**Background**

Survey and filming crews carry cameras to sites on foot. They want a bare eight-motor drone frame that one person can carry in a case and open on the spot. They fit their own motors and electronics. We are a small machining shop with no composite curing and no extraction for conductive dust.

**Goals**

- Eight motors on a 1,000 mm circle, with 14-inch propellers.
- Take-off mass 6 kg, including 1.5 kg of payload and a 1.5 kg battery. Full thrust is 15 N per motor.
- With propellers off, it folds by hand and without tools into a case 450 × 450 × 520 mm inside, and stands there unaided.
- Arms stay put both open and folded. Releasing one takes less than 15 N from a finger. Thrust must not fold an arm whose lock has not engaged.
- With play taken up, a motor rises no more than 4 mm under full thrust.
- Frame mass below 1.7 kg.
- A damaged arm can be changed in the field with hand tools.

**Constraints**

- A hard landing throws each motor down with 15 N and puts twice the take-off weight on one side of the landing gear, spread along it.
- Motors: M3 screws on 16, 19 or 25 mm circles. Each has three 2.8 mm leads with 5 mm plugs, which run protected to the hub.
- Boards: M3 squares of 30.5 and 45 mm. Boards and speed controllers stand up to 18 mm high, under cover.
- Battery: 185 × 70 × 60 mm, changed with the arms open, and able to stay in when they are folded.
- Camera mounts clamp to two round 10 mm bars, 122 mm apart.
- Outdoor use, on damp grass and in dust.
- 200 frames a year, works cost about €650, and no more than €10,000 for dedicated tooling.

**Design reasoning**

**What thrust and landing ask**

Neighbouring motors stand 2 × 500 × sin 22.5° = 383 mm apart, so 356 mm propellers pass with 27 mm between them. Each arm is a long lever with 15 N at its end, upward in flight and downward in a landing. The gear takes 2 × 6 × 9.81 = 118 N on one side. Stresses will be low, so stiffness and play decide most sizes.

**Folding eight arms into a 450 mm case**

1. **The arms fold down.** An arm reaches 412 mm from hinge to tip, and the hinges lie at radius 114. Folded sideways, the tips would stand at radius √(114² + 412²) = 427, about 850 mm across. Folded up, the frame would be about 840 mm high. Folded down, the arms use height that the landing gear encloses anyway. The hub's underside is at 435 mm, which leaves the tips 19 mm above the floor.

2. **The battery sets the hinge radius.** Folded, the release triggers of the nose and tail arms point inward and pass the ends of a 185 mm pack by about 2 mm. A hinge 10 mm further in would put them into the pack.

3. **The hinge lies 14 mm under the tube's axis.** A pin on the axis would cross the bore that the motor leads need. Below it, the bore stays open and the folded arm hangs 14 mm further out.

**Holding an arm open**

4. **Thrust works against a solid stop.** A bridge across the nose of each fold bracket meets the top of the arm root 20.5 mm out from the hinge. It takes 15 × 386 / 20.5 = 282 N. A latch alone would be lighter, but an unlatched arm would then fold in flight. Here the latch carries nothing under thrust.

5. **A sliding pin locks the arm.** A threaded collar would have no play, but it means eight collars to turn at every set-up. The latch pin lies 18 mm from the hinge and drops into notches in both cheeks, one for open and one for folded. In a landing it takes 15 × 386 / 18 = 322 N. Each side carries 161 N over 2.55 mm, and 161 × 2.55 / 6.14 mm³ = 67 MPa, which is low for hardened stainless 420. The notches have parallel flanks, so the pin cannot wedge.

6. **The spring is light.** Its rate is about 0.8 N/mm. Compressed 6 mm at home and 11 mm drawn, it gives about 5 and 9 N. A washer under each clip still overlaps the cheek when the pin is drawn, and keeps the pin centred.

**Stiffness from motor to hub**

7. **Arms are bought 18 × 16 mm carbon tube.** With 90 GPa assumed, the free 339 mm bends 15 × 339³ / (3 × 90,000 × 1,936) = 1.1 mm. A 16 × 14 tube would bend 1.6 mm. Three 5 mm plugs in a triangle need 10.8 mm, so the grommets have 12 mm bores. The smaller tube would leave them only 1 mm of wall.

8. **The fold bracket spans two plates 22 mm apart.** The arm's moment becomes 15 × 404 / 24 = 252 N in each plate. Screws in clearance holes could slip, and 0.2 mm of slip between the plates means 3.4 mm at the motor. So 4.95 mm pilots round the screws sit in 5 mm holes and carry the shear. The gap also houses 18 mm boards.

9. **The plates are 2 mm phenolic laminate.** Carbon sheet is stiffer, but it costs more and its dust is conductive, which this shop cannot extract. Phenolic insulates the boards and needs no dedicated tool. Even if only the strip as wide as a fold bracket carried the load, less its two 5 mm holes, the top plate's stress would be 252 / (15 × 2) = 8 MPa. The price is a softer hub.

10. **Fold brackets and arm roots are 7075, the other fittings 6061.** The thin cheeks and keel walls take the concentrated pin loads, so they get the stronger alloy.

**Standing, battery and camera**

11. **Four struts lean out 16° to two skids.** The struts of a pair stand only 53 mm apart, because the side arms swing down beside them. Folded, 7.5 mm remains between tube and strut. Further apart, the struts would stand in the swing. Under 59 N each, a 12 × 10 mm strut sees 59 × 112 / 87.8 = 75 MPa at its bracket.

12. **Two 10 mm rails hang 93 mm under the hub.** Their hangers also carry the battery tray, which saves a second set of brackets. The way in under the fold brackets is 64 mm high, for a 60 mm pack. The tray's top is level with the rails' axes, so a camera's cross-bar passes below it.

**Making 200 a year**

- Routed from phenolic sheet: top plate, bottom plate, battery tray.
- Milled: fold brackets, arm roots, motor seats, socket caps, strut brackets, rail hangers. Casting tools for so many shapes would exceed the tooling limit.
- Turned: hub posts; skid tees, then milled; pivot and latch pins, then hardened and ground.
- Moulded: acetal latch knobs (1,600 a year), EPDM lead grommets (3,200) and skid caps (800). Only these get moulds. The knob needs draft and even walls.
- Coiled: latch springs. Sawn: foam skid sleeves; skirt pads, then punched.
- Bought: carbon tubes cut to length, screws, E-clips, washers.

**Leads**

The motor leads enter the tube's outer end, run through the arm root and pass an 11 mm opening in the fold bracket's back. They need a loop at the hinge, whose wear in folding has to be tested. Battery and camera leads come up through four windows in the bottom plate.

The top plate is whole over the boards. Eight openings would save about 18 g, but leave the speed controllers in the rain. Eight foam skirt pads close the hub's sides between the fold brackets. Each fills the 22 mm gap and is stretched over a hub post. Four of these posts also join the plates. The other four, one between the two arms of each pair, hang from a single screw in the top plate, so that pad and post come out together. The pad's middle stands 9.5 mm out from the top plate's edge, for fingers to pull. Pads merely squeezed between the plates would need no hex key, but only friction would hold them in flight. The four single screws get no thread locker, because it could make the post turn in its foam when the screw is undone.

**Assembly and service**

1. Screw each fold bracket to the bottom plate before picking up the next, then the posts, strut brackets and hangers.
2. Push four skirt pads over the outer hub posts. Fit the top plate with 24 screws from above.
3. In a jig, bond the tees to each skid, fit the sleeves and caps, then bond in the struts. Push the leg into its brackets and pinch it.
4. Slide in the rails, pinch them, and screw on the tray.
5. Bond each tube into its root. Fit spring, knob and latch pin. Clamp the motor seat level in a jig and plug in the grommets.
6. Slide each arm into its bracket until the latch pin bottoms. Fit the pivot pin, washers and clips.
7. Push the other four skirt pads over their posts, slide them in between the plates and fix each with one screw from above.

To change an arm, undo the single screw of the removable skirt pad beside it, pull the pad out with its post, unplug its motor through the opening, 50 × 22 mm at its narrowest, take one clip off the pivot pin, push the pin out and draw the arm outward.

**Check against the brief**

- Motor circle and propellers: met, 1,000 mm with 27 mm between discs.
- Folded size: met, 404 × 365 × 463 mm in a 450 × 450 × 520 mm case, standing on the skids.
- Payload, battery load and take-off mass: to be tested by loading the rails and tray. The frame leaves 6 − 1.5 − 1.5 − 1.55 = 1.45 kg for the buyer's motors and electronics.
- Arms held open and folded: met, a notch for each.
- Release force: about 9 N from the spring; to be tested. The other hand must first lift the arm's weight off the pin.
- Unlatched arm under thrust: met by the bridge, at 282 × 20 / 4 / 28.7 = 49 MPa against about 500 for 7075-T6. On the ground it would drop.
- Rise at the motor: estimated at 2.9 mm, against 4 mm. Only the tube's 1.1 mm is worked out; root, bracket and phenolic hub have to be added up, then tested.
- Mass: the pieces add up to about 1.55 kg, below 1.7 kg; to be weighed.
- Landing: latch pin and strut stresses are low, at 67 and 75 MPa; bonds and plates to be tested. Each strut bracket's outer edge presses 59 × 140 / 27 = 306 N into the 2 mm bottom plate, whose bending has to be worked out first.
- Motor screws: met, slots take 15 to 27 mm circles.
- Leads and boards: the fit is met, with 12 mm grommet bores and a 22 mm gap. Cover is met, from above by the whole top plate and at the sides by the skirt pads. The four windows below and the lead openings behind the arm roots stay open. How hot the speed controllers run in the closed hub, and whether the removable pads' screws stay tight in flight without thread locker, have to be tested.
- Battery: the fit is met, with 4 mm over it and, if it lies centred, about 2 mm at the folded triggers. The tray needs an end stop for that, which isn't in the model yet. Finger room at those triggers with the pack in is only 13.6 mm, in a notch made for an 18 mm finger: triggers or hinges must move, and then be tested.
- Camera bars: met, 10 mm at 122 mm.
- Arm change: met, with hand tools.
- Damp and dust: to be tested; the cut edges of phenolic take up moisture and need a sealer, which isn't specified yet.
- Cost and tooling: not costed. Phenolic sheet, stock tube and only three moulded pieces serve them, but quotes must be set against €650 a frame and €10,000 of tooling before release.

Weak spots still open:

- Pin clearances let an unloaded motor droop about 0.11 / 18 × 386 = 2.4 mm. Thrust takes this up; whether it may stay has to be asked of the buyer.
- A touchdown on one end of a skid loads the nearer strut with 209 / 53 = 3.9 times the force, and may bend its bracket, which must be sized for that load.
- Folded nose and tail arms clear the rail ends by only 2 mm, and the side arms swing only a few millimetres over the skids. The rails must be shortened, and the tolerances added up for both gaps.

design.py (build123d, millimetres) builds the pieces and their assembly, and ends with product, the parts list, where each made piece names the folder of its shop programs. Its other words: bodies: what moves as one, the first standing still; joins: how the copies of a body hold; joints: a tree, each at 0 in the pose drawn; after: joints that move first; holds_by: the pair that keeps a setting, or hand, or load; stops: copies that meet at the end of a range; springs: their two ends; order: each copy with the way it comes from, and how far; show: about six seconds of the product at work; carries: the load of its use; yearly: how many are made in a year; spec: the ratings, loads, sizes and flows of such a product; drives: what moves each axis; tools: tool points with their payload. Part 1 of 2:

FILE: design.py
"""Eight-arm multirotor frame with umbrella-folding arms, sold without motors or electronics."""
from math import cos, pi, radians, sin, sqrt, tan

from build123d import *


ARMS = 8
ARM_STEP = 360 / ARMS
MOTOR_R = 500
LEAD_IN, WIDE_LEAD_IN = 0.3, 0.5

# Screws: ISO metric coarse, blackened stainless A2, all but the removable skirt pads' four set with medium thread locker.
# M3 is tightened to 0.6 N m, and M2.5 to 0.2 N m, which holds a motor seat against 6 N m.
M3, M3_CORE, M3_CLEAR = 3, 2.5, 3.2
M2_5, M2_5_CORE, M2_5_CLEAR = 2.5, 2.05, 2.7
THREAD_DEPTH, CORE_DEPTH = 7, 8.5  # blind threads
BRACKET_SCREW_L, PLATE_SCREW_L, POST_SCREW_L, RAIL_SCREW_L = 6, 8, 12, 16  # button heads
COLLAR_D, COLLAR_T = 6.9, 0.7  # of an ISO 7380-2 head
PINCH_SCREW_L, SOCKET_SCREW_L = 10, 10  # socket heads

# Hub
PLATE_T = 2
HUB_Z = 435  # underside of the bottom plate: folded arms hang clear of the floor
HUB_GAP = 22
FLANK_R = 108.5  # middle of a hollow flank
EAR_ROOT_R, EAR_ROOT_W = 113.5, 35
EAR_TIP_R, EAR_TIP_W, EAR_CORNER = 127, 28, 2
ROUTED_CORNER = 1.6  # inside corners of the plates
BOTTOM_CENTRE_D, SPARE_D = 3.4, 3
SPARE_PATTERN = (104, 76)
BOARD_SQUARES = (30.5, 45)  # standard M3 patterns of a flight controller and a power board
NOSE_Y, NOSE_W = 113, 56
TAB_Y, TAB_W = 115, 34
NOTCH_PLAY = 0.5  # round a fold bracket in the bottom plate
LEAD_WINDOW_R, LEAD_WINDOW = 60, (44, 18)  # battery and gimbal leads come up through these
POST_R = 99
POST_D = 6
SKIRT_FROM, SKIRT_TO = 93, 118  # foam pads close the sides, and stand out far enough to be pulled off by hand
SKIRT_PLAY, SKIRT_STRETCH = 0.1, 0.5  # beside a fold bracket, and over a hub post, on the diameter

# Fold bracket: its origin is the pivot, x runs out along the arm. The pivot lies under the arm, so that the bore is free
# for the motor leads and the folded arm hangs outside the battery and the struts. Thrust lifts the arm against the bridge;
# the latch bears the arm's weight on the ground and in a landing.
PIVOT_R, PIVOT_DROP, FOLD = 114, 14, 90
BRACKET_W, BRACKET_NOSE = 25, 20.5
BRACKET_BACK, BRACKET_TOP, BRACKET_CORNER = -21.5, 28, 3.5
BRACKET_FOOT = BRACKET_TOP - HUB_GAP
FORK_W, FORK_BACK, FORK_CORNER, BRIDGE_FROM = 20, -9, 4.2, 10
RIM_R = BRACKET_NOSE  # the cheeks' notched rim
HORN_R, HORN_BACK, HORN_EDGE = 25, -7, 1  # the drawn latch pin meets this horn at the end of the fold
EYE_D, EYE_R = 10, 11.5  # lightens the cheek between its notches
UPPER_EYE_AT = (5.5, 14.5)  # a like eye beside the root; the web round it carries the shear between bridge and pivot
LEAD_WAY_W, LEAD_WAY_FLOOR = 11, 8.5  # for three motor leads and their plugs
PAD_T, WAIST_X, WAIST_CORNER = 4, -11.5, 4.2  # the back's screw pads, and the waist between them
BACK_SCREWS = [(-18, y) for y in (-9, 9)]
PILOT_D, PILOT_PLAY, PILOT_H = 5, 0.05, 1.7  # round each screw: they place the bracket in both plates and carry the shear
PIVOT_Z = HUB_Z + PLATE_T - BRACKET_FOOT

# Pivot and latch: two ground pins between E-clips, both greased. The latch pin runs in slots of the root's keel
# and bottoms in a notch with parallel flanks, so that it cannot wedge. A washer under each of its clips
# still lies on the cheek when the pin is drawn, and keeps the pin centred.
PIVOT_D, PIN_PLAY, PIN_CLEAR = 4, 0.03, 4.1
PIN_D = PIVOT_D - PIN_PLAY
PIN_END, END_PLAY = 0.8, 0.2  # beyond a groove, and beside a cheek
PIN_GRIP = BRACKET_W + 2 * END_PLAY
WASHER_D, WASHER_BORE, WASHER_T = 9, 4.3, 0.8  # ISO 7089 M4
LATCH_GRIP = PIN_GRIP + 2 * WASHER_T
GROOVE_D, GROOVE_W, CLIP_D, CLIP_T, CLIP_MOUTH = 3.2, 0.65, 7, 0.6, 2.7  # DIN 6799 3.2
LATCH_X, LATCH_TRAVEL = 18, 5
NOTCH_W, LATCH_SPARE = 4.05, 0.5  # notches and slots; a slot runs on so far behind the seated pin
SPRING_D, SPRING_WIRE, SPRING_COILS, SPRING_FREE = 5.5, 0.6, 12, 22  # about 5 N at home and 9 N drawn
SPRING_FROM, SPRING_SEAT, SPRING_Z = 21.5, 37.5, 0.8
SPRING_L = SPRING_SEAT - SPRING_FROM

# Arm: stock roll-wrapped carbon tube 18 x 16, in a root whose origin is the pivot
TUBE_D, TUBE_WALL, TUBE_L = 18, 1, 340
TUBE_BORE = TUBE_D - 2 * TUBE_WALL
BOND_GAP = 0.1  # on the diameter, for epoxy
ROOT_PLAY, ROOT_END = 0.1, 47
ROOT_D = FORK_W - ROOT_PLAY
ROOT_TAIL, TUBE_SEAT = -4.5, 21
KEEL_END, KEEL_DEPTH, KEEL_WALL, KEEL_FLOOR = 27.5, 4.5, 2.5, 3.8  # two walls under the root carry both pins
KEEL_GAP_W, KEEL_GAP_X = 8.4, 8.7  # lightens the walls between the pins
ABUTMENT_L, ABUTMENT_W, RIB_ANGLE = 3, 5.6, 65  # the latch spring's seat, and the rib that it stands on
GROMMET_D, GROMMET_T, GROMMET_BORE = 17.5, 1.5, 12  # in both ends of the arm; passes three 2.8 leads with their 5 mm plugs
GROMMET_L, GROMMET_SQUEEZE, GROMMET_EDGE, GROMMET_LIP = 9, 0.6, 0.5, 1  # its plug and edges
RIB_H, RIB_W, RIB_AT = 0.25, 2, (2.5, 6)

# Latch knob: its origin is the latch pin. One finger draws its trigger while the other hand carries the arm;
# the trigger stays more than 25 from bracket and plate all through the fold.
KNOB_PLAY, KNOB_WALL, KNOB_BLEND, DRAFT = 0.2, 1.6, 0.4, 1
KNOB_TAIL, KNOB_END, KNOB_W = -14, 42.5, 10
FINGER_R, FINGER_AT, TRIGGER_DEPTH, TRIGGER_CORE = 9, (31, -10.5), 13, 4.3
KNOB_TOP = KEEL_FLOOR - KNOB_PLAY
KNOB_HEAD_W = ROOT_D - 2 * (KEEL_WALL + KNOB_PLAY)
POCKET_FLOOR = KNOB_TOP - SPRING_D - KNOB_PLAY
ABUTMENT_Z = POCKET_FLOOR + KNOB_PLAY

# Motor seat: its origin is where the motor's axis meets the tube's
SEAT_L, SEAT_W, SEAT_MID, SEAT_CORNER = 64, 33, -6, 9
SEAT_T = 2.5
SHAFT_HOLE_D = 9.5
MOTOR_SLOT_W, MOTOR_SLOT_FROM, MOTOR_SLOT_TO = 3.4, 7.5, 13.5  # M3 motor patterns 16, 19 and 25
LEAD_SLOT_W, LEAD_SLOT_L, LEAD_SLOT_X = 6, 12, 16
SOCKET_D, SOCKET_FROM = 20, -58
TUBE_END = PIVOT_R + TUBE_SEAT + TUBE_L - MOTOR_R
SOCKET_LIP = 1  # in the cap: it stops on the tube's end and sets the motor's radius
SOCKET_TO = TUBE_END + SOCKET_LIP
SOCKET_GAP = 0.5  # stays open, so that the halves grip
LUG_W, LUG_Y = 6, 11.25
LUG_H = 5
LUG_XS = (SOCKET_FROM + LUG_W / 2, SOCKET_TO - LUG_W / 2)
SOCKET_SCREWS = [(x, y) for x in LUG_XS for y in (-LUG_Y, LUG_Y)]
SEAT_UNDER = SOCKET_D / 2
SEAT_TOP = SEAT_UNDER + SEAT_T

# Landing gear: stock carbon tube 12 x 10
GEAR_D, GEAR_WALL = 12, 1
SKID_X, SKID_L, STRUT_Y = 190, 360, 26.5
STRUT_L, LEAN = 420, 16
PAD_D, SLEEVE_L = 24, 80
SLEEVE_STRETCH, CAP_STRETCH = 1, 0.6  # on the diameter
CAP_L, CAP_END, CAP_EDGE = 23, 2.5, 1
CAP_GROOVE_AT, CAP_GROOVE_W, CAP_GROOVE_DEPTH = 14, 3, 1
SKID_Z = PAD_D / 2
TEE_D, TEE_TOP, TEE_BARREL_D = 20, 20, 15
TEE_FLOOR, TEE_FLARE, TEE_NECK_D, TEE_NECK_FROM, TEE_NECK_TO = 7, 9, 16, 9, 16
STRUT_TOP_X = SKID_X - (HUB_Z - SKID_Z) * tan(radians(LEAN))
LEG_W, LEG_MOUTH, LEG_ROUND_TO, LEG_BLEND = 15, -34, -10, 4.2  # strut bracket, along the strut
LEG_FLANGE_T, LEG_FLANGE_END, LEG_POST_X, LEG_SCREW_X = 4, -23.5, -19, 2  # along the plate
PINCH_X, PINCH_Z, PINCH_W, PINCH_LUG = -11, -30, 10, 7
SLIT_W, SLIT_SAW_D, SLIT_SAW_END = 1, 32, (-21, -22)
LEG_FLOOR = TEE_FLOOR + STRUT_L - (HUB_Z - SKID_Z) / cos(radians(LEAN))

# Payload rails (stock carbon tube 10 x 8, for 10 mm gimbal clamps) and battery tray. A 6S 10 Ah pack of up to 185 x 70 x 60
# slides in under the fold brackets and stays there when the arms are folded; the tray lies level with the rails' axes,
# so that a gimbal's cross-bar passes under it.
RAIL_D, RAIL_WALL, RAIL_L, RAIL_X = 10, 1, 220, 61
HANGER_Y, HANGER_SCREW_XS = 50, (-14, 4)
RAIL_DROP = 93
HANGER_T, HANGER_EYE_R, HANGER_STEM, HANGER_HEAD_H, HANGER_BLEND = 6, 8, 5, 6, 3.2
HANGER_PINCH_X, HANGER_LUG_H, HANGER_SLIT, HANGER_EDGE = 9, 6, 1.6, 3.5
SHELF_SCREW_X, SHELF_H = -17, 5  # the tray hangs under this lug
TRAY_W, TRAY_BAR, TRAY_CORNER = 76, 12, 4
TRAY_WINDOW, STRAP_SLOT, STRAP_PATTERN = (44, 80), (4, 24), (62, 44)  # for 20 mm straps
RAIL_Z = HUB_Z - RAIL_DROP
TRAY_Z = RAIL_Z - PLATE_T

# Where things stand
ARM_ANGLES = [ARM_STEP / 2 + ARM_STEP * k for k in range(ARMS)]
SIDES = [Rot(0, 0, 0), Rot(0, 0, 180)]
PIVOTS = [Rot(0, 0, a) * Pos(PIVOT_R, 0, PIVOT_Z) for a in ARM_ANGLES]
LATCHES = [p * Pos(LATCH_X, 0, 0) for p in PIVOTS]
SEATS = [p * Pos(MOTOR_R - PIVOT_R, 0, PIVOT_DROP) for p in PIVOTS]
GROMMETS = [end for p, s in zip(PIVOTS, SEATS) for end in (p * Pos(ROOT_TAIL, 0, PIVOT_DROP) * Rot(0, -90, 0), s * Pos(SOCKET_TO, 0, 0) * Rot(0, 90, 0))]
LEG_TOPS = [s * Pos(STRUT_TOP_X, y, HUB_Z) for s in SIDES for y in (-STRUT_Y, STRUT_Y)]
LEGS = [p * Rot(0, -LEAN, 0) for p in LEG_TOPS]
PINCHES = [p * Pos(PINCH_X, 0, PINCH_Z) * Rot(90 * hand, 0, 0) * Pos(0, 0, PINCH_W / 2) for p, hand in zip(LEGS, (1, -1) * 2)]  # heads face out of each pair
TEES = [s * Pos(SKID_X, y, SKID_Z) * Rot(0, -LEAN, 0) for s in SIDES for y in (-STRUT_Y, STRUT_Y)]
SKID_TIPS = [s * Pos(SKID_X, 0, SKID_Z) * Rot(90 * way, 0, 0) * Pos(0, 0, -SKID_L / 2 - CAP_END) for s in SIDES for way in (-1, 1)]
HANGERS = [s * Pos(RAIL_X, y, RAIL_Z) for s in SIDES for y in (-HANGER_Y, HANGER_Y)]
FLANKS = [Rot(0, 0, first + 90 * k) * Pos(0, 0, HUB_Z + PLATE_T) for first in (45, 0) for k in range(4)]  # the last four open in the field


def plan(places, points):
    """The x and y in the frame of the same points on several pieces."""
    return [tuple((place * Pos(*point)).position)[:2] for place in places for point in points]


BACK_HOLES = plan(PIVOTS, BACK_SCREWS)
RIM_POSTS = plan([Rot(0, 0, 45 + 90 * k) for k in range(4)], [(POST_R, 0)])
LEG_POSTS = plan(LEG_TOPS, [(LEG_POST_X, 0)])
INSIDE_HOLES = plan(LEG_TOPS, [(LEG_SCREW_X, 0)]) + plan(HANGERS, [(x, 0) for x in HANGER_SCREW_XS])
TRAY_HOLES = plan(HANGERS, [(SHELF_SCREW_X, 0)])
POSTS = RIM_POSTS + LEG_POSTS
SKIRT_POSTS = plan(FLANKS[4:], [(POST_R, 0)])  # screwed to the top plate only
SPARE_HOLES = [(x * SPARE_PATTERN[0] / 2, y * SPARE_PATTERN[1] / 2) for x in (-1, 1) for y in (-1, 1)]
BOARD_HOLES = [(x * s / 2, y * s / 2) for s in BOARD_SQUARES for x in (-1, 1) for y in (-1, 1)]

LOW = (Align.MIN, Align.MIN)
FROM_X = (Align.MIN, Align.CENTER)
UPRIGHT = (Align.CENTER, Align.CENTER, Align.MIN)


def turned(point, angle):
    x, y, a = *point, radians(angle)
    return x * cos(a) - y * sin(a), x * sin(a) + y * cos(a)


def corners(sketch, *points):
    """The sketch's vertex nearest to each point."""
    return [sketch.vertices().sort_by_distance((*p, 0))[0] for p in points]


def hub_outline():
    """Eight tapered ears with a hollow flank between each two."""
    ear = [(EAR_ROOT_R, -EAR_ROOT_W / 2), (EAR_TIP_R, -EAR_TIP_W / 2), (EAR_TIP_R, EAR_TIP_W / 2), (EAR_ROOT_R, EAR_ROOT_W / 2)]
    with BuildSketch() as outline:
        with BuildLine():
            for a in ARM_ANGLES:
                Polyline([turned(p, a) for p in ear])
                ThreePointArc(turned(ear[3], a), turned((FLANK_R, 0), a + ARM_STEP / 2), turned(ear[0], a + ARM_STEP))
        make_face()
        fillet(corners(outline, *[turned(p, a) for a in ARM_ANGLES for p in ear[1:3]]), EAR_CORNER)
        fillet(corners(outline, *[turned(p, a) for a in ARM_ANGLES for p in ear[::3]]), ROUTED_CORNER)
    return outline.sketch


def make_top_plate():
    """Whole over the boards, which it covers."""
    outline = hub_outline()
    with BuildPart() as plate:
        with BuildSketch():
            add(outline)
        extrude(amount=PLATE_T)
        with Locations(*POSTS, *SKIRT_POSTS):
            Hole(M3_CLEAR / 2)
        with Locations(*BACK_HOLES):
            Hole(PILOT_D / 2)
    return plate.part


def make_bottom_plate():
    outline = hub_outline()
    side_x, side_y = turned((EAR_ROOT_R, -EAR_ROOT_W / 2), ARM_STEP / 2)
    notch_from = PIVOT_R + HORN_BACK - NOTCH_PLAY
    with BuildPart() as plate:
        with BuildSketch() as face:
            add(outline)
            with PolarLocations(EAR_ROOT_R, ARMS, ARM_STEP / 2):  # no ears below
                Rectangle(EAR_ROOT_W, EAR_ROOT_W, align=FROM_X, mode=Mode.SUBTRACT)
            Rectangle(2 * side_x, 2 * side_y)
            Rectangle(NOSE_W, NOSE_Y, align=(Align.CENTER, Align.MIN))
            Rectangle(TAB_W, TAB_Y, align=(Align.CENTER, Align.MIN))
            with PolarLocations(notch_from, ARMS, ARM_STEP / 2):  # the brackets' cheeks pass through these notches
                RectangleRounded(EAR_ROOT_W, BRACKET_W + 2 * NOTCH_PLAY, ROUTED_CORNER, align=FROM_X, mode=Mode.SUBTRACT)
            with Locations(*[Rot(0, 0, a) * Pos(LEAD_WINDOW_R, 0) for a in ARM_ANGLES if abs(sin(radians(a))) > 0.5]):
                SlotOverall(*LEAD_WINDOW, mode=Mode.SUBTRACT)
            fillet(corners(face, (TAB_W / 2, NOSE_Y), (-TAB_W / 2, NOSE_Y)), ROUTED_CORNER)
            mouths = [turned((EAR_ROOT_R, side * BRACKET_W / 2), a) for a in ARM_ANGLES for side in (-1, 1)]
            fillet(corners(face, *mouths), EAR_CORNER)
        extrude(amount=PLATE_T)
        Hole(BOTTOM_CENTRE_D / 2)
        with Locations(*SPARE_HOLES):
            Hole(SPARE_D / 2)
        with Locations(*POSTS, *INSIDE_HOLES, *BOARD_HOLES):
            Hole(M3_CLEAR / 2)
        with Locations(*BACK_HOLES):
            Hole(PILOT_D / 2)
    return plate.part


def make_battery_tray():
    with BuildPart() as tray:
        with BuildSketch() as face:
            Rectangle(TRAY_W, 2 * HANGER_Y)
            with GridLocations(0, 2 * HANGER_Y, 1, 2):
                SlotCenterToCenter(2 * (RAIL_X + SHELF_SCREW_X), TRAY_BAR)
            fillet(corners(face, *[(x * TRAY_W / 2, y * (HANGER_Y - TRAY_BAR / 2)) for x in (-1, 1) for y in (-1, 1)]), TRAY_CORNER)
            RectangleRounded(*TRAY_WINDOW, 2 * TRAY_CORNER, mode=Mode.SUBTRACT)
            with GridLocations(*STRAP_PATTERN, 2, 2):
                SlotOverall(STRAP_SLOT[1], STRAP_SLOT[0], rotation=90, mode=Mode.SUBTRACT)
        extrude(amount=PLATE_T)
        with Locations(*TRAY_HOLES):
            Hole(M3_CLEAR / 2)
    return tray.part


def make_hub_post():
    with BuildPart() as post:
        Cylinder(POST_D / 2, HUB_GAP, align=UPRIGHT)
        chamfer(post.edges().filter_by(GeomType.CIRCLE), LEAD_IN)
        Hole(M3_CORE / 2)
        with Locations((0, 0, 0), (0, 0, HUB_GAP)):
            Hole(M3 / 2, THREAD_DEPTH)
    return post.part


def make_skirt_pad():
    """Stretched over a hub post; its ends follow the sides of two fold brackets.
    Its origin is the hub's axis, on the bottom plate."""
    a = radians(ARM_STEP / 2)
    inner, outer = [x * tan(a) - (BRACKET_W / 2 + SKIRT_PLAY) / cos(a) for x in (SKIRT_FROM, SKIRT_TO)]
    with BuildPart() as pad:
        with BuildSketch():
            Polygon((SKIRT_FROM, -inner), (SKIRT_TO, -outer), (SKIRT_TO, outer), (SKIRT_FROM, inner), align=None)
            with Locations((POST_R, 0)):
                Circle((POST_D - SKIRT_STRETCH) / 2, mode=Mode.SUBTRACT)
        extrude(amount=HUB_GAP)
    return pad.part


def fold_bracket_side():
    """Back, cheek and horn, seen along the pivot."""
    stop_x, half = -PIN_D / 2, NOTCH_W / 2
    notch_x = LATCH_X - PIN_D / 2
    with BuildSketch() as side:
        with BuildLine():
            rim = CenterArc((0, 0), RIM_R, -FOLD, FOLD)
            Polyline(rim @ 1, (BRACKET_NOSE, BRACKET_TOP), (BRACKET_BACK, BRACKET_TOP), (BRACKET_BACK, BRACKET_FOOT), (HORN_BACK, BRACKET_FOOT),
                     (HORN_BACK, -HORN_R), (stop_x, -HORN_R), (stop_x, -RIM_R), rim @ 0)
        make_face()
        fillet(corners(side, (HORN_BACK, -HORN_R), (stop_x, -HORN_R)), HORN_EDGE)
        # a notch for flight and one for the folded arm, whose rear flank is the horn's
        with Locations((notch_x, 0), Rot(0, 0, -FOLD) * Pos(notch_x, stop_x + half)):
            SlotOverall(RIM_R, NOTCH_W, align=FROM_X, mode=Mode.SUBTRACT)
        chamfer(corners(side, (RIM_R, half), (RIM_R, -half), (half, -RIM_R)), WIDE_LEAD_IN)
        with Locations((WAIST_X, BRACKET_TOP - HUB_GAP / 2)):
            RectangleRounded(-BRACKET_BACK, HUB_GAP - 2 * PAD_T, WAIST_CORNER, align=(Align.MAX, Align.CENTER), mode=Mode.SUBTRACT)
        with Locations(UPPER_EYE_AT, turned((EYE_R, 0), -FOLD / 2)):
            Circle(EYE_D / 2, mode=Mode.SUBTRACT)
    return side.sketch


def fork_plan(back):
    """The room between the cheeks, which flares at its mouth."""
    throat, half = BRACKET_NOSE - WIDE_LEAD_IN, FORK_W / 2
    with BuildSketch() as fork:
        Polygon((back, -half), (throat, -half), (throat + half, -FORK_W), (throat + FORK_W, -FORK_W), (throat + FORK_W, FORK_W),
                (throat + half, FORK_W), (throat, half), (back, half), align=None)
        fillet(corners(fork, (back, half), (back, -half)), FORK_CORNER)
    return fork.sketch


def make_fold_bracket():
    """A fork whose bridge stops the arm in flight; notches in its cheeks take the latch pin."""
    side, fork, open_fork = fold_bracket_side(), fork_plan(FORK_BACK), fork_plan(BRACKET_BACK)
    bridge_z = PIVOT_DROP + ROOT_D / 2
    with BuildPart() as bracket:
        extrude(Plane.XZ * side, amount=BRACKET_W / 2, both=True)
        fillet(bracket.edges().filter_by(Axis.Z).group_by(Axis.X)[0], BRACKET_CORNER)
        extrude(Plane.XY.offset(bridge_z) * fork, amount=-HUB_GAP, mode=Mode.SUBTRACT)
        extrude(Plane.XY.offset(BRACKET_FOOT) * open_fork, amount=-2 * HORN_R, mode=Mode.SUBTRACT)
        with BuildSketch(Plane.XY.offset(bridge_z)):  # open above, behind the bridge
            with Locations((FORK_BACK, 0)):
                RectangleRounded(BRIDGE_FROM - FORK_BACK, FORK_W, FORK_CORNER, align=FROM_X)
        extrude(amount=HUB_GAP, mode=Mode.SUBTRACT)
        with Locations((BRACKET_BACK, 0, LEAD_WAY_FLOOR)):
            Box(-BRACKET_BACK, LEAD_WAY_W, HUB_GAP, align=(Align.MIN, Align.CENTER, Align.MIN), mode=Mode.SUBTRACT)
        for z, outward in ((BRACKET_TOP, 1), (BRACKET_FOOT, -1)):
            with BuildSketch(Plane.XY.offset(z)):
                with Locations(*BACK_SCREWS):
                    Circle((PILOT_D - PILOT_PLAY) / 2)
            extrude(amount=outward * PILOT_H)
            chamfer(bracket.edges().filter_by(GeomType.CIRCLE).filter_by(lambda e: abs(e.arc_center.Z - z - outward * PILOT_H) < 0.01), LEAD_IN)
        with Locations(Plane.XZ.offset(BRACKET_W / 2), Plane.ZX.offset(BRACKET_W / 2)):
            CounterSinkHole(PIVOT_D / 2, PIVOT_D / 2 + LEAD_IN, BRACKET_W / 2, 90)
        with Locations(*BACK_SCREWS):
            Hole(M3 / 2)
    return bracket.part


def arm_root_end(angle, bottom):
    """The round sleeve seen along the arm, with two flanks that leave it at this angle from below and run down to the bottom."""
    radius, a = ROOT_D / 2, radians(angle)
    y, z = radius * sin(a), PIVOT_DROP - radius * cos(a)
    foot = y - (z - bottom) * tan(pi / 2 - a)
    with BuildSketch() as end:
        with BuildLine():
            ThreePointArc((y, z), (0, PIVOT_DROP + radius), (-y, z))
            Polyline((-y, z), (-foot, bottom), (foot, bottom), (y, z))
        make_face()
    return end.sketch


def make_arm_root():
    """Bonded to the tube. Pivot and latch lie in the keel under it, so that nothing crosses its bore."""
    outer, bore, socket = ROOT_D / 2, TUBE_BORE / 2, (TUBE_D + BOND_GAP) / 2
    keel, rib = arm_root_end(90, -KEEL_DEPTH), arm_root_end(RIB_ANGLE, KEEL_FLOOR)
    rib_end = SPRING_SEAT + ABUTMENT_L
    with BuildPart() as root:
        extrude(Plane.YZ.offset(ROOT_TAIL) * keel, amount=KEEL_END - ROOT_TAIL)
        chamfer(root.edges().group_by(Axis.X)[0], WIDE_LEAD_IN)
        with Locations((0, 0, KEEL_FLOOR)):
            Box(2 * ROOT_END, ROOT_D - 2 * KEEL_WALL, ROOT_D, align=(Align.CENTER, Align.CENTER, Align.MAX), mode=Mode.SUBTRACT)
        extrude(Plane.YZ.offset(KEEL_END) * rib, amount=rib_end - KEEL_END)
        with Locations((SPRING_SEAT, 0, ABUTMENT_Z)):
            Box(ABUTMENT_L, ABUTMENT_W, KEEL_FLOOR - ABUTMENT_Z, align=(Align.MIN, Align.CENTER, Align.MIN))
        with BuildSketch(Plane.XZ) as sleeve:
            with Locations((rib_end, PIVOT_DROP)):
                Rectangle(ROOT_END - rib_end, outer, align=(Align.MIN, Align.MAX))
            chamfer(corners(sleeve, (ROOT_END, PIVOT_DROP - outer)), LEAD_IN)
        revolve(axis=Axis((0, 0, PIVOT_DROP), (1, 0, 0)))
        with Locations(Plane.ZY.offset(-ROOT_TAIL).location * Pos(PIVOT_DROP, 0)):
            CounterSinkHole(bore, bore + LEAD_IN, counter_sink_angle=90)
        with Locations(Plane.YZ.offset(ROOT_END).location * Pos(0, PIVOT_DROP)):
            CounterSinkHole(socket, socket + LEAD_IN, ROOT_END - TUBE_SEAT, 90)
        with BuildSketch(Plane.XZ):
            Circle(PIVOT_D / 2)
            with Locations((LATCH_X + (LATCH_TRAVEL - LATCH_SPARE) / 2, 0)):
                SlotCenterToCenter(LATCH_TRAVEL + LATCH_SPARE + PIN_D - NOTCH_W, NOTCH_W)
        extrude(amount=ROOT_D, both=True, mode=Mode.SUBTRACT)
        flanks = root.faces().filter_by(Plane.XZ).sort_by(Axis.Y)
        chamfer([edge for flank in (flanks[0], flanks[-1]) for mouth in flank.inner_wires() for edge in mouth.edges()], LEAD_IN)
        with BuildSketch(Plane.XZ):
            with Locations((KEEL_GAP_X, KEEL_FLOOR - KNOB_PLAY - ROOT_D / 2)):
                SlotOverall(ROOT_D, KEEL_GAP_W, rotation=90)
        extrude(amount=ROOT_D, both=True, mode=Mode.SUBTRACT)
    return root.part


def make_pin(grip):
    """About its middle, with the grip between its two clip grooves."""
    with BuildPart() as pin:
        Cylinder(PIN_D / 2, grip + 2 * (GROOVE_W + PIN_END))
        chamfer(pin.edges().filter_by(GeomType.CIRCLE), LEAD_IN)
        with BuildSketch(Plane.XZ):
            with Locations(*[(GROOVE_D / 2, end * (grip + GROOVE_W) / 2) for end in (-1, 1)]):
                Rectangle(PIN_D, GROOVE_W, align=FROM_X)
        revolve(axis=Axis.Z, mode=Mode.SUBTRACT)
    return pin.part


def make_pivot_pin():
    return make_pin(PIN_GRIP)


def make_latch_pin():
    return make_pin(LATCH_GRIP)


def latch_knob_hollow():
    """The spring's pocket, which runs on into the trigger to keep its walls even."""
    start, floor = SPRING_FROM - LATCH_X, FINGER_AT[0]
    with BuildPart() as hollow:
        with BuildSketch(Plane.XY.offset(-TRIGGER_CORE)):
            with Locations((start, 0)):
                Rectangle(KNOB_END - KNOB_WALL - KNOB_PLAY - start, ABUTMENT_W + 2 * KNOB_PLAY, align=FROM_X)
        extrude(amount=TRIGGER_CORE + KNOB_TOP, taper=-DRAFT / 2)
        with BuildSketch(Plane.XZ):
            with Locations((0, POCKET_FLOOR)):
                Rectangle(floor, TRIGGER_CORE, align=(Align.MIN, Align.MAX))
            with Locations(FINGER_AT):
                Circle(FINGER_R + KNOB_WALL)
        extrude(amount=KNOB_W, both=True, mode=Mode.SUBTRACT)
        fillet(hollow.edges() - hollow.edges().group_by(Axis.Z)[-1], KNOB_BLEND)
    return hollow.part


def make_latch_knob():
    """Its head carries the latch pin in the keel; its tail and the pocket's floor slide on the root."""
    hollow, under, lean = latch_knob_hollow(), POCKET_FLOOR - KNOB_WALL, radians(3 * DRAFT)
    (x, z), head = FINGER_AT, PIN_CLEAR / 2 + KNOB_WALL
    heel, face = (x - sqrt(FINGER_R**2 - (under - z) ** 2), under), (x + FINGER_R * cos(lean), z + FINGER_R * sin(lean))
    tip = (face[0] + (face[1] + TRIGGER_DEPTH) * tan(lean), -TRIGGER_DEPTH)
    with BuildPart() as knob:
        with BuildSketch(Plane.XY.offset(KNOB_TOP)) as top:
            with Locations((KNOB_TAIL, 0)):
                Rectangle(KNOB_END - KNOB_TAIL, KNOB_W, align=FROM_X)
            Rectangle(2 * head, KNOB_HEAD_W)
            fillet(corners(top, *[(u * head, v * KNOB_W / 2) for u in (-1, 1) for v in (-1, 1)]), KNOB_BLEND)
        extrude(amount=-KNOB_TOP - TRIGGER_DEPTH, taper=DRAFT)
        with BuildSketch(Plane.XZ) as cut:
            with BuildLine():
                ThreePointArc(heel, (x, z + FINGER_R), face)
                Polyline(face, tip, (KNOB_TAIL, -TRIGGER_DEPTH), (KNOB_TAIL, KNOB_TOP - KNOB_WALL), (-head - KNOB_WALL, KNOB_TOP - KNOB_WALL),
                         (-head, 0), (-head / 2, under), heel)
            make_face()
            fillet(corners(cut, (-head - KNOB_WALL, KNOB_TOP - KNOB_WALL)), KNOB_WALL)
        extrude(amount=KNOB_HEAD_W, both=True, mode=Mode.SUBTRACT)
        fillet(knob.edges().filter_by(Axis.Y).group_by(Axis.Z)[0], KNOB_WALL / 2)
        add(hollow, mode=Mode.SUBTRACT)
        with BuildSketch(Plane.XZ):
            Circle(PIN_CLEAR / 2)
        extrude(amount=KNOB_HEAD_W, both=True, taper=-DRAFT / 2, mode=Mode.SUBTRACT)
    return knob.part


def make_tube(d, wall, length):
    with BuildPart() as tube:
        with BuildSketch():
            Circle(d / 2)
            Circle(d / 2 - wall, mode=Mode.SUBTRACT)
        extrude(amount=length)
    return tube.part


def make_latch_spring():
    return make_tube(SPRING_D, SPRING_WIRE, SPRING_L)


def make_arm_tube():
    return make_tube(TUBE_D, TUBE_WALL, TUBE_L)


def make_lead_grommet():
    """Its flange lies on the arm's end, at z = 0."""
    bore, plug, flange = GROMMET_BORE / 2, (TUBE_BORE + GROMMET_SQUEEZE) / 2, GROMMET_D / 2
    with BuildPart() as grommet:
        with BuildSketch(Plane.XZ) as half:
            Polygon((bore, -GROMMET_L), (plug, -GROMMET_L), (plug, 0), (flange, 0), (flange, GROMMET_T), (bore, GROMMET_T), align=None)
            fillet(corners(half, (bore, GROMMET_T)), GROMMET_LIP)
            fillet(corners(half, (flange, GROMMET_T), (bore, -GROMMET_L)), GROMMET_EDGE)
            chamfer(corners(half, (plug, -GROMMET_L)), 2 * GROMMET_EDGE)
            for depth in RIB_AT:
                with BuildLine():
                    rib = ThreePointArc((plug, -depth - RIB_W / 2), (plug + RIB_H, -depth), (plug, RIB_W / 2 - depth))
                    Line(rib @ 1, rib @ 0)
                make_face()
        revolve(axis=Axis.Z)
    return grommet.part


def make_strut():
    return make_tube(GEAR_D, GEAR_WALL, STRUT_L)


def make_skid():
    return make_tube(GEAR_D, GEAR_WALL, SKID_L)


def make_payload_rail():
    return make_tube(RAIL_D, RAIL_WALL, RAIL_L)


SLEEVE_WALL = (PAD_D - GEAR_D + SLEEVE_STRETCH) / 2


def make_skid_sleeve():
    return make_tube(PAD_D, SLEEVE_WALL, SLEEVE_L)


def half_socket():
    """A half sleeve above the split, with two lugs on each side, before it is bored."""
    with BuildPart() as half:
        with BuildSketch(Plane.YZ.offset(SOCKET_FROM)):
            Circle(SOCKET_D / 2)
        extrude(amount=SOCKET_TO - SOCKET_FROM)
        with BuildSketch():
            with Locations(*[(x, 0) for x in LUG_XS]):
                SlotCenterToCenter(2 * LUG_Y, LUG_W, rotation=90)
        extrude(amount=LUG_H)
        split(bisect_by=Plane.XY.offset(SOCKET_GAP / 2))
    return half.part


def make_motor_seat():
    """The motor's plate and the upper half of its socket, in one."""
    half = half_socket()
    with BuildPart() as seat:
        with BuildSketch(Plane.XY.offset(SEAT_UNDER)) as plate:
            with Locations((SEAT_MID, 0)):
                Circle(SEAT_L / 2)
                Rectangle(SEAT_L + 2, SEAT_W, mode=Mode.INTERSECT)
            fillet(plate.vertices().filter_by(lambda v: abs(v.Y) > 1), SEAT_CORNER)
        extrude(amount=SEAT_T)
        with BuildSketch(Plane.XY.offset(SOCKET_GAP / 2)):  # saddle and screw bosses under the plate
            with Locations((SOCKET_FROM, 0)):
                Rectangle(SOCKET_TO - SOCKET_FROM, SOCKET_D, align=FROM_X)
            add(plate.sketch_local, mode=Mode.INTERSECT)
            with Locations((LUG_XS[1], 0)):
                SlotCenterToCenter(2 * LUG_Y, LUG_W, rotation=90)
        extrude(amount=SEAT_UNDER - SOCKET_GAP / 2)
        add(half)
        with Locations(Plane.YZ):
            Hole(TUBE_D / 2)
        with BuildSketch(Plane.XY.offset(SEAT_TOP)):
            Circle(SHAFT_HOLE_D / 2)
            with PolarLocations((MOTOR_SLOT_FROM + MOTOR_SLOT_TO) / 2, 4, 45):
                SlotCenterToCenter(MOTOR_SLOT_TO - MOTOR_SLOT_FROM, MOTOR_SLOT_W)
            with GridLocations(2 * LEAD_SLOT_X, 0, 2, 1):
                SlotOverall(LEAD_SLOT_L, LEAD_SLOT_W, rotation=90)
        extrude(amount=-SEAT_T, mode=Mode.SUBTRACT)
        with Locations(*SOCKET_SCREWS):
            Hole(M2_5 / 2, THREAD_DEPTH)
            Hole(M2_5_CORE / 2, CORE_DEPTH)
    return seat.part


def make_socket_cap():
    half = half_socket()
    with BuildPart() as cap:
        add(half)
        with Locations(Plane.YZ):
            Hole(TUBE_BORE / 2, -SOCKET_FROM)
        with BuildSketch(Plane.YZ.offset(SOCKET_FROM)):
            Circle(TUBE_D / 2)
        extrude(amount=TUBE_END - SOCKET_FROM, mode=Mode.SUBTRACT)
        with Locations(*SOCKET_SCREWS):
            Hole(M2_5_CLEAR / 2)
    return cap.part


LEG_FOOT = Rot(0, LEAN, 0)  # the bottom plate's underside, seen from the strut


def strut_bracket_side():
    """Socket, foot flange and pinch lug, seen along the skid."""
    half, slope, lug_end = LEG_W / 2, tan(radians(LEAN)), PINCH_X - PINCH_LUG / 2
    armpit = (-half, half * slope - LEG_FLANGE_T / cos(radians(LEAN)))
    lug_top = 2 * PINCH_Z - LEG_MOUTH
    lug_root = (-half, lug_top - half - lug_end)
    with BuildSketch() as side:
        Polygon((half, LEG_MOUTH), (half, -half * slope), turned((LEG_FLANGE_END, 0), -LEAN), turned((LEG_FLANGE_END, -LEG_FLANGE_T), -LEAN),
                armpit, lug_root, (lug_end, lug_top), (lug_end, LEG_MOUTH), align=None)
        fillet(corners(side, armpit, lug_root), LEG_BLEND)
    return side.sketch


def strut_bracket_end():
    """The round socket and its lug, seen along the strut."""
    with BuildSketch() as end:
        Circle(LEG_W / 2)
        Rectangle(PINCH_LUG / 2 - PINCH_X, PINCH_W, align=(Align.MAX, Align.CENTER))
        fillet(corners(end, (-LEG_W / 2, PINCH_W / 2), (-LEG_W / 2, -PINCH_W / 2)), LEG_BLEND)
    return end.sketch


def make_strut_bracket():
    side, end = strut_bracket_side(), strut_bracket_end()
    with BuildPart() as bracket:
        extrude(Plane.XZ * side, amount=LEG_W / 2, both=True)
        with BuildSketch(Plane.XY.offset(LEG_MOUTH)):
            Rectangle(3 * LEG_W, 2 * LEG_W)
            add(end, mode=Mode.SUBTRACT)
        extrude(amount=LEG_ROUND_TO - LEG_MOUTH, mode=Mode.SUBTRACT)
        with Locations(Pos(0, 0, LEG_MOUTH) * Rot(180, 0, 0)):
            CounterSinkHole(GEAR_D / 2, GEAR_D / 2 + LEAD_IN, LEG_FLOOR - LEG_MOUTH, 90)
        with Locations(Plane.XZ.location * Pos(PINCH_X, PINCH_Z)):
            Hole(M3 / 2)
        with Locations(Plane.XZ.location * Pos(PINCH_X, PINCH_Z, PINCH_W / 2)):
            Hole(M3_CLEAR / 2, PINCH_W / 2)
        with Locations(Plane.XZ.location * Pos(*SLIT_SAW_END)):
            Cylinder(SLIT_SAW_D / 2, SLIT_W, mode=Mode.SUBTRACT)
            Box(SLIT_SAW_D, SLIT_SAW_D, SLIT_W, align=(Align.CENTER, Align.MAX, Align.CENTER), mode=Mode.SUBTRACT)
        with Locations(LEG_FOOT * Pos(LEG_SCREW_X, 0)):
            Hole(M3 / 2, THREAD_DEPTH)
            Hole(M3_CORE / 2, 2 * CORE_DEPTH)  # runs out into the socket
        with Locations(LEG_FOOT * Pos(LEG_POST_X, 0)):
            Hole(M3_CLEAR / 2, 2 * LEG_FLANGE_T)
    return bracket.part


def make_mirrored_strut_bracket():
    """Takes its pinch screw from the other side."""
    other = make_strut_bracket()
    with BuildPart() as bracket:
        add(other)
        mirror(about=Plane.XZ, mode=Mode.REPLACE)
    return bracket.part


def skid_tee_side():
    """The barrel round the skid, flaring into the socket."""
    outer, barrel = TEE_D / 2, TEE_BARREL_D / 2
    with BuildSketch() as side:
        Circle(barrel)
        Polygon((-barrel, 0), (barrel, 0), (outer + 1, TEE_FLARE), (outer + 1, TEE_TOP), (-outer - 1, TEE_TOP), (-outer - 1, TEE_FLARE), align=None)
    return side.sketch


def make_skid_tee():
    """The strut stands in it along z, and the skid passes through it along y."""
    outer, neck, barrel, bore = TEE_D / 2, TEE_NECK_D / 2, TEE_BARREL_D / 2, GEAR_D + BOND_GAP
    side = skid_tee_side()
    with BuildPart() as tee:
        with BuildSketch(Plane.XZ):
            Polygon((0, -barrel), (outer, -barrel), (outer, TEE_NECK_FROM), (neck, TEE_NECK_FROM), (neck, TEE_NECK_TO), (outer, TEE_NECK_TO),
                    (outer, TEE_TOP - LEAD_IN), (outer - LEAD_IN, TEE_TOP), (0, TEE_TOP), align=None)
        revolve(axis=Axis.Z)
        extrude(Plane.XZ * side, amount=TEE_D, both=True, mode=Mode.INTERSECT)
        with Locations((0, 0, TEE_TOP)):
            CounterSinkHole(bore / 2, bore / 2 + LEAD_IN, TEE_TOP - TEE_FLOOR, 90)
        with Locations(Plane.XZ):
            Hole(bore / 2)
    return tee.part


def make_skid_cap():
    outer, groove = PAD_D / 2, PAD_D / 2 - CAP_GROOVE_DEPTH
    with BuildPart() as cap:
        Cylinder(outer, CAP_L, align=UPRIGHT)
        fillet(cap.edges().sort_by(Axis.Z)[0], CAP_EDGE)
        with BuildSketch(Plane.XZ):
            with Locations((groove, CAP_GROOVE_AT), (groove, CAP_L - CAP_GROOVE_W / 2)):
                Rectangle(2 * CAP_GROOVE_DEPTH, CAP_GROOVE_W, align=FROM_X)
        revolve(axis=Axis.Z, mode=Mode.SUBTRACT)
        with Locations((0, 0, CAP_L)):
            CounterSinkHole((GEAR_D - CAP_STRETCH) / 2, GEAR_D / 2 + CAP_EDGE, CAP_L - CAP_END, 90)
    return cap.part


def make_rail_hanger():
    left, right = HANGER_SCREW_XS[0] - HANGER_EDGE, HANGER_SCREW_XS[1] + HANGER_EDGE
    middle, under, half = (left + right) / 2, RAIL_DROP - HANGER_HEAD_H, HANGER_STEM / 2
    lug_end, shelf_end = HANGER_PINCH_X + HANGER_EDGE, SHELF_SCREW_X - HANGER_EDGE
    with BuildPart() as hanger:
        with BuildSketch(Plane.XZ) as side:
            Circle(HANGER_EYE_R)
            with Locations((0, -HANGER_EYE_R)):
                Rectangle(lug_end, HANGER_EYE_R + HANGER_LUG_H, align=LOW)
            Rectangle(-shelf_end, SHELF_H, align=(Align.MAX, Align.MIN))
            with Locations((left, under)):
                Rectangle(right - left, HANGER_HEAD_H, align=LOW)
            Polygon((half, HANGER_LUG_H), (middle + half, under), (middle - half, under), (-half, HANGER_LUG_H), align=None)
            fillet(corners(side, (middle + half, under), (middle - half, under), (half, HANGER_EYE_R), (-half, HANGER_EYE_R),
                           (-HANGER_EYE_R, 0), (-HANGER_EYE_R, SHELF_H)), HANGER_BLEND)
            Rectangle(2 * lug_end, HANGER_SLIT, align=FROM_X, mode=Mode.SUBTRACT)
        extrude(amount=HANGER_T / 2, both=True)
        with Locations(Plane.XZ.offset(HANGER_T / 2)):
            CounterSinkHole(RAIL_D / 2, RAIL_D / 2 + LEAD_IN, counter_sink_angle=90)
        with Locations(*[(x, 0, RAIL_DROP) for x in HANGER_SCREW_XS], (HANGER_PINCH_X, 0, 0), (SHELF_SCREW_X, 0, 0)):
            Hole(M3 / 2, THREAD_DEPTH)
        with Locations((HANGER_PINCH_X, 0, -HANGER_EYE_R)):
            Hole(M3_CLEAR / 2, HANGER_EYE_R)
    return hanger.part


def make_button_screw(length, collar=False, head_d=5.7, head_h=1.65, key=2):
    """ISO 7380 M3; with a collar, ISO 7380-2."""
    with BuildPart() as screw:
        with BuildSketch(Plane.XZ):
            with BuildLine():
                Polyline((head_d / 2, 0.25), (head_d / 2, 0), (M3 / 2, 0), (M3 / 2, LEAD_IN - length), (M3 / 2 - LEAD_IN, -length),
                         (0, -length), (0, head_h), (0.6 * key, head_h))
                RadiusArc((0.6 * key, head_h), (head_d / 2, 0.25), M3)
            make_face()
            if collar:
                Rectangle(COLLAR_D / 2, COLLAR_T, align=LOW)
        revolve(axis=Axis.Z)
        with BuildSketch(Plane.XY.offset(head_h)):
            RegularPolygon(key / 2, 6, major_radius=False)
        extrude(amount=-key / 2, mode=Mode.SUBTRACT)
    return screw.part


def make_cap_screw(d, length, head_d, key):
    """ISO 4762."""
    with BuildPart() as screw:
        Cylinder(head_d / 2, d, align=UPRIGHT)
        Cylinder(d / 2, length, align=(Align.CENTER, Align.CENTER, Align.MAX))
        rims = screw.edges().filter_by(GeomType.CIRCLE).sort_by(Axis.Z)
        chamfer([rims[0], rims[-1]], d / 10)
        with BuildSketch(Plane.XY.offset(d)):
            RegularPolygon(key / 2, 6, major_radius=False)
        extrude(amount=-d / 2, mode=Mode.SUBTRACT)
    return screw.part


def make_pin_clip():
    """DIN 6799, open toward -x."""
    with BuildPart() as clip:
        with BuildSketch():
            Circle(CLIP_D / 2)
            Circle(GROOVE_D / 2, mode=Mode.SUBTRACT)
            Rectangle(CLIP_D, CLIP_MOUTH, align=(Align.MAX, Align.CENTER), mode=Mode.SUBTRACT)
        extrude(amount=CLIP_T)
    return clip.part


def make_latch_washer():
    return make_tube(WASHER_D, (WASHER_D - WASHER_BORE) / 2, WASHER_T)

if __name__ == "__main__":
    along_x, to_left, to_right, over = Rot(0, 90, 0), Rot(-90, 0, 0), Rot(90, 0, 0), Rot(180, 0, 0)
    inside_z, top_z = HUB_Z + PLATE_T, HUB_Z + PLATE_T + HUB_GAP
    post, bracket, root, tube = make_hub_post(), make_fold_bracket(), make_arm_root(), make_arm_tube()
    pin, clip, spring, knob, grommet = make_pivot_pin(), make_pin_clip(), make_latch_spring(), make_latch_knob(), make_lead_grommet()
    latch_pin, washer, skirt_pad = make_latch_pin(), make_latch_washer(), make_skirt_pad()
    seat, cap, strut, tee = make_motor_seat(), make_socket_cap(), make_strut(), make_skid_tee()
    leg, mirrored_leg = make_strut_bracket(), make_mirrored_strut_bracket()
    skid, sleeve, skid_cap, hanger, rail = make_skid(), make_skid_sleeve(), make_skid_cap(), make_rail_hanger(), make_payload_rail()
    plate_screw, post_screw, rail_screw = (make_button_screw(length) for length in (PLATE_SCREW_L, POST_SCREW_L, RAIL_SCREW_L))
    bracket_screw = make_button_screw(BRACKET_SCREW_L, collar=True)
    socket_screw, pinch_screw = make_cap_screw(M2_5, SOCKET_SCREW_L, 4.5, 2), make_cap_screw(M3, PINCH_SCREW_L, 5.5, 2.5)
    assembly = Compound(children=[
        Pos(0, 0, HUB_Z) * make_bottom_plate(),  # Bottom plate-1
        Pos(0, 0, top_z) * make_top_plate(),  # Top plate-1
        *[Pos(x, y, inside_z) * post for x, y in POSTS + SKIRT_POSTS],  # Hub post
        *[p * bracket for p in PIVOTS],  # Fold bracket
        *[p * to_left * pin for p in PIVOTS],  # Pivot pin
        *[p * side * Pos(0, 0, PIN_GRIP / 2) * clip for p in PIVOTS for side in (to_left, to_right)],  # Pivot clip
        *[p * root for p in PIVOTS],  # Arm root
        *[p * Pos(SPRING_FROM, 0, SPRING_Z) * along_x * spring for p in PIVOTS],  # Latch spring
        *[p * knob for p in LATCHES],  # Latch knob
        *[p * to_left * latch_pin for p in LATCHES],  # Latch pin
        *[p * side * Pos(0, 0, PIN_GRIP / 2) * washer for p in LATCHES for side in (to_left, to_right)],  # Latch washer
        *[p * side * Pos(0, 0, LATCH_GRIP / 2) * clip for p in LATCHES for side in (to_left, to_right)],  # Latch clip
        *[p * Pos(TUBE_SEAT, 0, PIVOT_DROP) * along_x * tube for p in PIVOTS],  # Arm tube
        *[p * grommet for p in GROMMETS],  # Lead grommet
        *[p * seat for p in SEATS],  # Motor seat
        *[p * over * cap for p in SEATS],  # Socket cap
        *[p * Pos(x, y, -LUG_H) * over * socket_screw for p in SEATS for x, y in SOCKET_SCREWS],  # Socket screw
        *[p * leg for p in LEGS[::2]],  # Strut bracket
        *[p * mirrored_leg for p in LEGS[1::2]],  # Mirrored strut bracket
        *[p * pinch_screw for p in PINCHES],  # Pinch screw
        *[p * Pos(0, 0, TEE_FLOOR) * strut for p in TEES],  # Strut
        *[p * tee for p in TEES],  # Skid tee
        *[s * Pos(SKID_X, -SKID_L / 2, SKID_Z) * to_left * skid for s in SIDES],  # Skid
        *[p * Pos(0, 0, CAP_L) * sleeve for p in SKID_TIPS],  # Skid sleeve
        *[p * skid_cap for p in SKID_TIPS],  # Skid cap
        *[p * hanger for p in HANGERS],  # Rail hanger
        *[s * Pos(RAIL_X, -RAIL_L / 2, RAIL_Z) * to_left * rail for s in SIDES],  # Payload rail
        Pos(0, 0, TRAY_Z) * make_battery_tray(),  # Battery tray-1
        *[face * bracket_screw for x, y in BACK_HOLES for face in (Pos(x, y, HUB_Z) * over, Pos(x, y, top_z + PLATE_T))],  # Bracket screw
        *[Pos(x, y, top_z + PLATE_T) * plate_screw for x, y in POSTS + SKIRT_POSTS],  # Top screw
        *[Pos(x, y, HUB_Z) * over * plate_screw for x, y in RIM_POSTS],  # Bottom screw
        *[Pos(x, y, inside_z) * plate_screw for x, y in INSIDE_HOLES],  # Inside screw
        *[Pos(x, y, HUB_Z - LEG_FLANGE_T) * over * post_screw for x, y in LEG_POSTS],  # Post screw
        *[p * Pos(HANGER_PINCH_X, 0, -HANGER_EYE_R) * over * rail_screw for p in HANGERS],  # Rail screw
        *[Pos(x, y, TRAY_Z) * over * plate_screw for x, y in TRAY_HOLES],  # Tray screw
        *[p * skirt_pad for p in FLANKS],  # Skirt pad
    ])


def at(place, *point):
    return [round(v, 3) for v in (place * Pos(*point)).position]


def way(place, *direction):
    return [round(v, 6) for v in (place * Pos(*direction)).position - place.position]


def copies(name, count, first=1):
    return [f"{name}-{first + k}" for k in range(count)]


def put(names, direction, travel):
    return {"put": names, "from": direction, "travel": travel}


def made(name, material, finish):
    return {name: {"folder": name.lower().replace(" ", "_"), "material": material, "finish": finish}}


def hub_steps():
    """Each piece is screwed to the bottom plate before the next is picked up."""
    steps = []
    for n, _ in EACH_ARM:
        steps += [put([f"Fold bracket-{n}"], UP, 35), put(BRACKET_SCREWS[4 * n - 4:4 * n:2], DOWN, 8)]
    for n, leg in enumerate(LEG_BRACKETS, 1):
        steps += [put([f"Hub post-{n}"], UP, 10), put([f"Bottom screw-{n}"], DOWN, 10),
                  put([leg], DOWN, 10), put([f"Inside screw-{n}"], UP, 10),
                  put([f"Hub post-{n + 4}"], UP, 10), put([f"Post screw-{n}"], DOWN, 14),
                  put([f"Rail hanger-{n}"], DOWN, 10), put(copies("Inside screw", 2, 2 * n + 3), UP, 10)]
    return steps


def arm_steps(n, p):
    """An arm is built in a jig that holds the motor's face level with the keel. It slides into the fork until the latch pin
    bottoms in its notch, and only its pivot pin holds it there."""
    out, back, left = way(p, 1, 0, 0), way(p, -1, 0, 0), way(p, 0, 1, 0)
    bench = [
        {"put": [f"Arm root-{n}"]},
        put([f"Arm tube-{n}"], out, 30),
        put([f"Latch spring-{n}"], DOWN, 10),
        put([f"Latch knob-{n}"], DOWN, 12),
        put([f"Latch pin-{n}"], left, 30),
        put([f"Motor seat-{n}"], UP, 15),
        put([f"Socket cap-{n}"], DOWN, 15),
        put(copies("Socket screw", 4, 4 * n - 3), DOWN, 12),
        put([f"Lead grommet-{2 * n - 1}"], back, 10),
        put([f"Lead grommet-{2 * n}"], out, 10),
    ]
    return [
        {"group": f"arm {n}", "steps": bench},
        put([f"@arm {n}"], out, 30),
        put([f"Pivot pin-{n}"], left, 30),
        put(copies("Pivot clip", 2, 2 * n - 1), out, 7),
        *[step for k, side in ((2 * n - 1, left), (2 * n, way(p, 0, -1, 0)))
          for step in (put([f"Latch washer-{k}"], side, 5), put([f"Latch clip-{k}"], out, 7))],
    ]


def leg_steps(n, side):
    """A skid is bonded to its tees and struts in a jig."""
    ends = [(2 * n - 1, way(side, 0, -1, 0)), (2 * n, way(side, 0, 1, 0))]
    return [
        {"put": [f"Skid-{n}"]},
        *[put([f"{name}-{k}"], end, travel) for name, travel in (("Skid tee", 170), ("Skid sleeve", 105), ("Skid cap", 25)) for k, end in ends],
        put(copies("Strut", 2, 2 * n - 1), way(LEGS[2 * n - 1], 0, 0, 1), 20),
    ]


UP, DOWN = [0, 0, 1], [0, 0, -1]
CARBON, PALE_CARBON = "#222222 plastic", "#4c4c4c plastic"
BLACK, BRIGHT = "black anodised", "stainless steel"
LAMINATE = "phenolic laminate"
EACH_ARM = list(enumerate(PIVOTS, 1))
BRACKET_SCREWS = copies("Bracket screw", 2 * len(BACK_HOLES))  # below and above in turn
LEG_BRACKETS = [f"{name}-{n}" for n in (1, 2) for name in ("Strut bracket", "Mirrored strut bracket")]
THRUST, LANDING, PAYLOAD, BATTERY = 15, 15, 15, 15  # newtons; a hard landing throws a motor down with 6 g
CARBON_DENSITY = 1.55e-3


def bought_tube(d, wall, length):
    grams = pi * (d - wall) * wall * length * CARBON_DENSITY
    return {"bought": f"roll-wrapped carbon fibre tube {d} x {d - 2 * wall}, cut to {length}", "material": "carbon fibre", "finish": CARBON, "grams": round(grams, 1)}


def bought_screw(name):
    return {"bought": name, "material": "stainless steel 304", "finish": "blackened steel"}


product = {
    "name": "Folding octocopter frame, 1000 mm",
    "yearly": 200,
    "pieces": {
        **made("Top plate", LAMINATE, CARBON),
        **made("Bottom plate", LAMINATE, CARBON),
        **made("Battery tray", LAMINATE, CARBON),
        **made("Hub post", "aluminium 6061-T6", BLACK),
        **made("Fold bracket", "aluminium 7075-T6", BLACK),
        **made("Arm root", "aluminium 7075-T6", BLACK),
        **made("Pivot pin", "stainless steel 420", BRIGHT),
        **made("Latch pin", "stainless steel 420", BRIGHT),
        **made("Latch knob", "acetal (POM)", "black plastic"),
        **made("Latch spring", "stainless steel 304", BRIGHT),
        **made("Lead grommet", "rubber EPDM", "black rubber"),
        **made("Motor seat", "aluminium 6061-T6", BLACK),
        **made("Socket cap", "aluminium 6061-T6", BLACK),
        **made("Strut bracket", "aluminium 6061-T6", BLACK),
        **made("Mirrored strut bracket", "aluminium 6061-T6", BLACK),
        **made("Skid tee", "aluminium 6061-T6", BLACK),
        **made("Rail hanger", "aluminium 6061-T6", BLACK),
        **made("Skid sleeve", "foam", "black foam"),  # closed-cell EPDM foam tube
        **made("Skirt pad", "foam", "black foam"),  # closed-cell EPDM foam sheet
        **made("Skid cap", "rubber EPDM", "black rubber"),
        "Arm tube": bought_tube(TUBE_D, TUBE_WALL, TUBE_L),
        "Strut": {**bought_tube(GEAR_D, GEAR_WALL, STRUT_L), "finish": PALE_CARBON},
        "Skid": bought_tube(GEAR_D, GEAR_WALL, SKID_L),
        "Payload rail": bought_tube(RAIL_D, RAIL_WALL, RAIL_L),
        **{name: {"bought": f"DIN6799 {GROOVE_D}", "material": "stainless spring steel 301", "finish": BRIGHT} for name in ("Pivot clip", "Latch clip")},
        "Latch washer": {"bought": f"ISO7089 M{PIVOT_D}", "material": "stainless steel 304", "finish": BRIGHT},
        **{name: bought_screw(f"ISO7380 M3x{PLATE_SCREW_L}") for name in ("Top screw", "Bottom screw", "Inside screw", "Tray screw")},
        "Bracket screw": {**bought_screw(f"button head screw with collar, ISO 7380-2, M3 x {BRACKET_SCREW_L}"),
                          "threads": [{"male": True, "d": M3, "pitch": 0.5, "from": [0, 0, 0], "to": [0, 0, -BRACKET_SCREW_L]}]},
        "Post screw": bought_screw(f"ISO7380 M3x{POST_SCREW_L}"),
        "Rail screw": bought_screw(f"ISO7380 M3x{RAIL_SCREW_L}"),
        "Pinch screw": bought_screw(f"ISO4762 M3x{PINCH_SCREW_L}"),
        "Socket screw": bought_screw(f"ISO4762 M2.5x{SOCKET_SCREW_L}"),
    },
    "bodies": {
        "hub": ["Bottom plate-1"],
        **{f"arm {n}": [*[f"{name}-{n}" for name in ("Arm root", "Latch spring", "Arm tube", "Motor seat", "Socket cap")],
                        *copies("Lead grommet", 2, 2 * n - 1), *copies("Socket screw", 4, 4 * n - 3)] for n, _ in EACH_ARM},
        **{f"latch {n}": [f"Latch pin-{n}", f"Latch knob-{n}", *copies("Latch washer", 2, 2 * n - 1), *copies("Latch clip", 2, 2 * n - 1)] for n, _ in EACH_ARM},
    },
    "joins": [
        *[[f"{name} pin-{n}", clip_copy, "snap"] for n, _ in EACH_ARM for name in ("Pivot", "Latch") for clip_copy in copies(f"{name} clip", 2, 2 * n - 1)],
        *[[f"Arm tube-{n}", f"Arm root-{n}", "glue"] for n, _ in EACH_ARM],
        *[[f"{name}-{n}", f"Lead grommet-{k}", "press"] for n, _ in EACH_ARM for name, k in (("Arm root", 2 * n - 1), ("Arm tube", 2 * n))],
        *[[f"Arm tube-{n}", f"{name}-{n}", "clamp"] for n, _ in EACH_ARM for name in ("Motor seat", "Socket cap")],
        *[[f"Strut-{n}", other, how] for n, leg in enumerate(LEG_BRACKETS, 1) for other, how in ((leg, "clamp"), (f"Skid tee-{n}", "glue"))],
        # sleeves and caps are stretched on, the caps over a drop of glue
        *[[f"Skid-{(n + 1) // 2}", f"{name}-{n}", how] for n in range(1, 5) for name, how in (("Skid tee", "glue"), ("Skid sleeve", "press"), ("Skid cap", "press"))],
        *[[f"Payload rail-{(n + 1) // 2}", f"Rail hanger-{n}", "clamp"] for n in range(1, 5)],
        *[[post, pad, "press"] for post, pad in zip(copies("Hub post", 4) + copies("Hub post", 4, 9), copies("Skirt pad", ARMS))],
    ],
    "joints": [
        *[{"name": f"fold {n}", "type": "hinge", "on": "hub", "moves": f"arm {n}", "at": at(p, 0, 0, 0), "axis": way(p, 0, 1, 0), "range": [0, FOLD],
           "after": {f"latch {n}": LATCH_TRAVEL}, "holds_by": [f"Latch pin-{n}", f"Fold bracket-{n}"]} for n, p in EACH_ARM],
        *[{"name": f"latch {n}", "type": "slide", "on": f"arm {n}", "moves": f"latch {n}", "at": at(p, LATCH_X, 0, 0), "axis": way(p, 1, 0, 0),
           "range": [0, LATCH_TRAVEL]} for n, p in EACH_ARM],
    ],
    "stops": [
        *[{"joint": f"fold {n}", "at": 0, "between": [f"Arm root-{n}", f"Fold bracket-{n}"]} for n, _ in EACH_ARM],
        *[{"joint": f"fold {n}", "at": FOLD, "between": [f"Latch pin-{n}", f"Fold bracket-{n}"]} for n, _ in EACH_ARM],
        *[{"joint": f"latch {n}", "at": 0, "between": [f"Latch pin-{n}", f"Fold bracket-{n}"]} for n, _ in EACH_ARM],
        *[{"joint": f"latch {n}", "at": LATCH_TRAVEL, "between": [f"Latch pin-{n}", f"Arm root-{n}"]} for n, _ in EACH_ARM],
    ],
    "springs": [{"copy": f"Latch spring-{n}", "from": [f"latch {n}", at(p, SPRING_FROM, 0, SPRING_Z)], "to": [f"arm {n}", at(p, SPRING_SEAT, 0, SPRING_Z)]} for n, p in EACH_ARM],
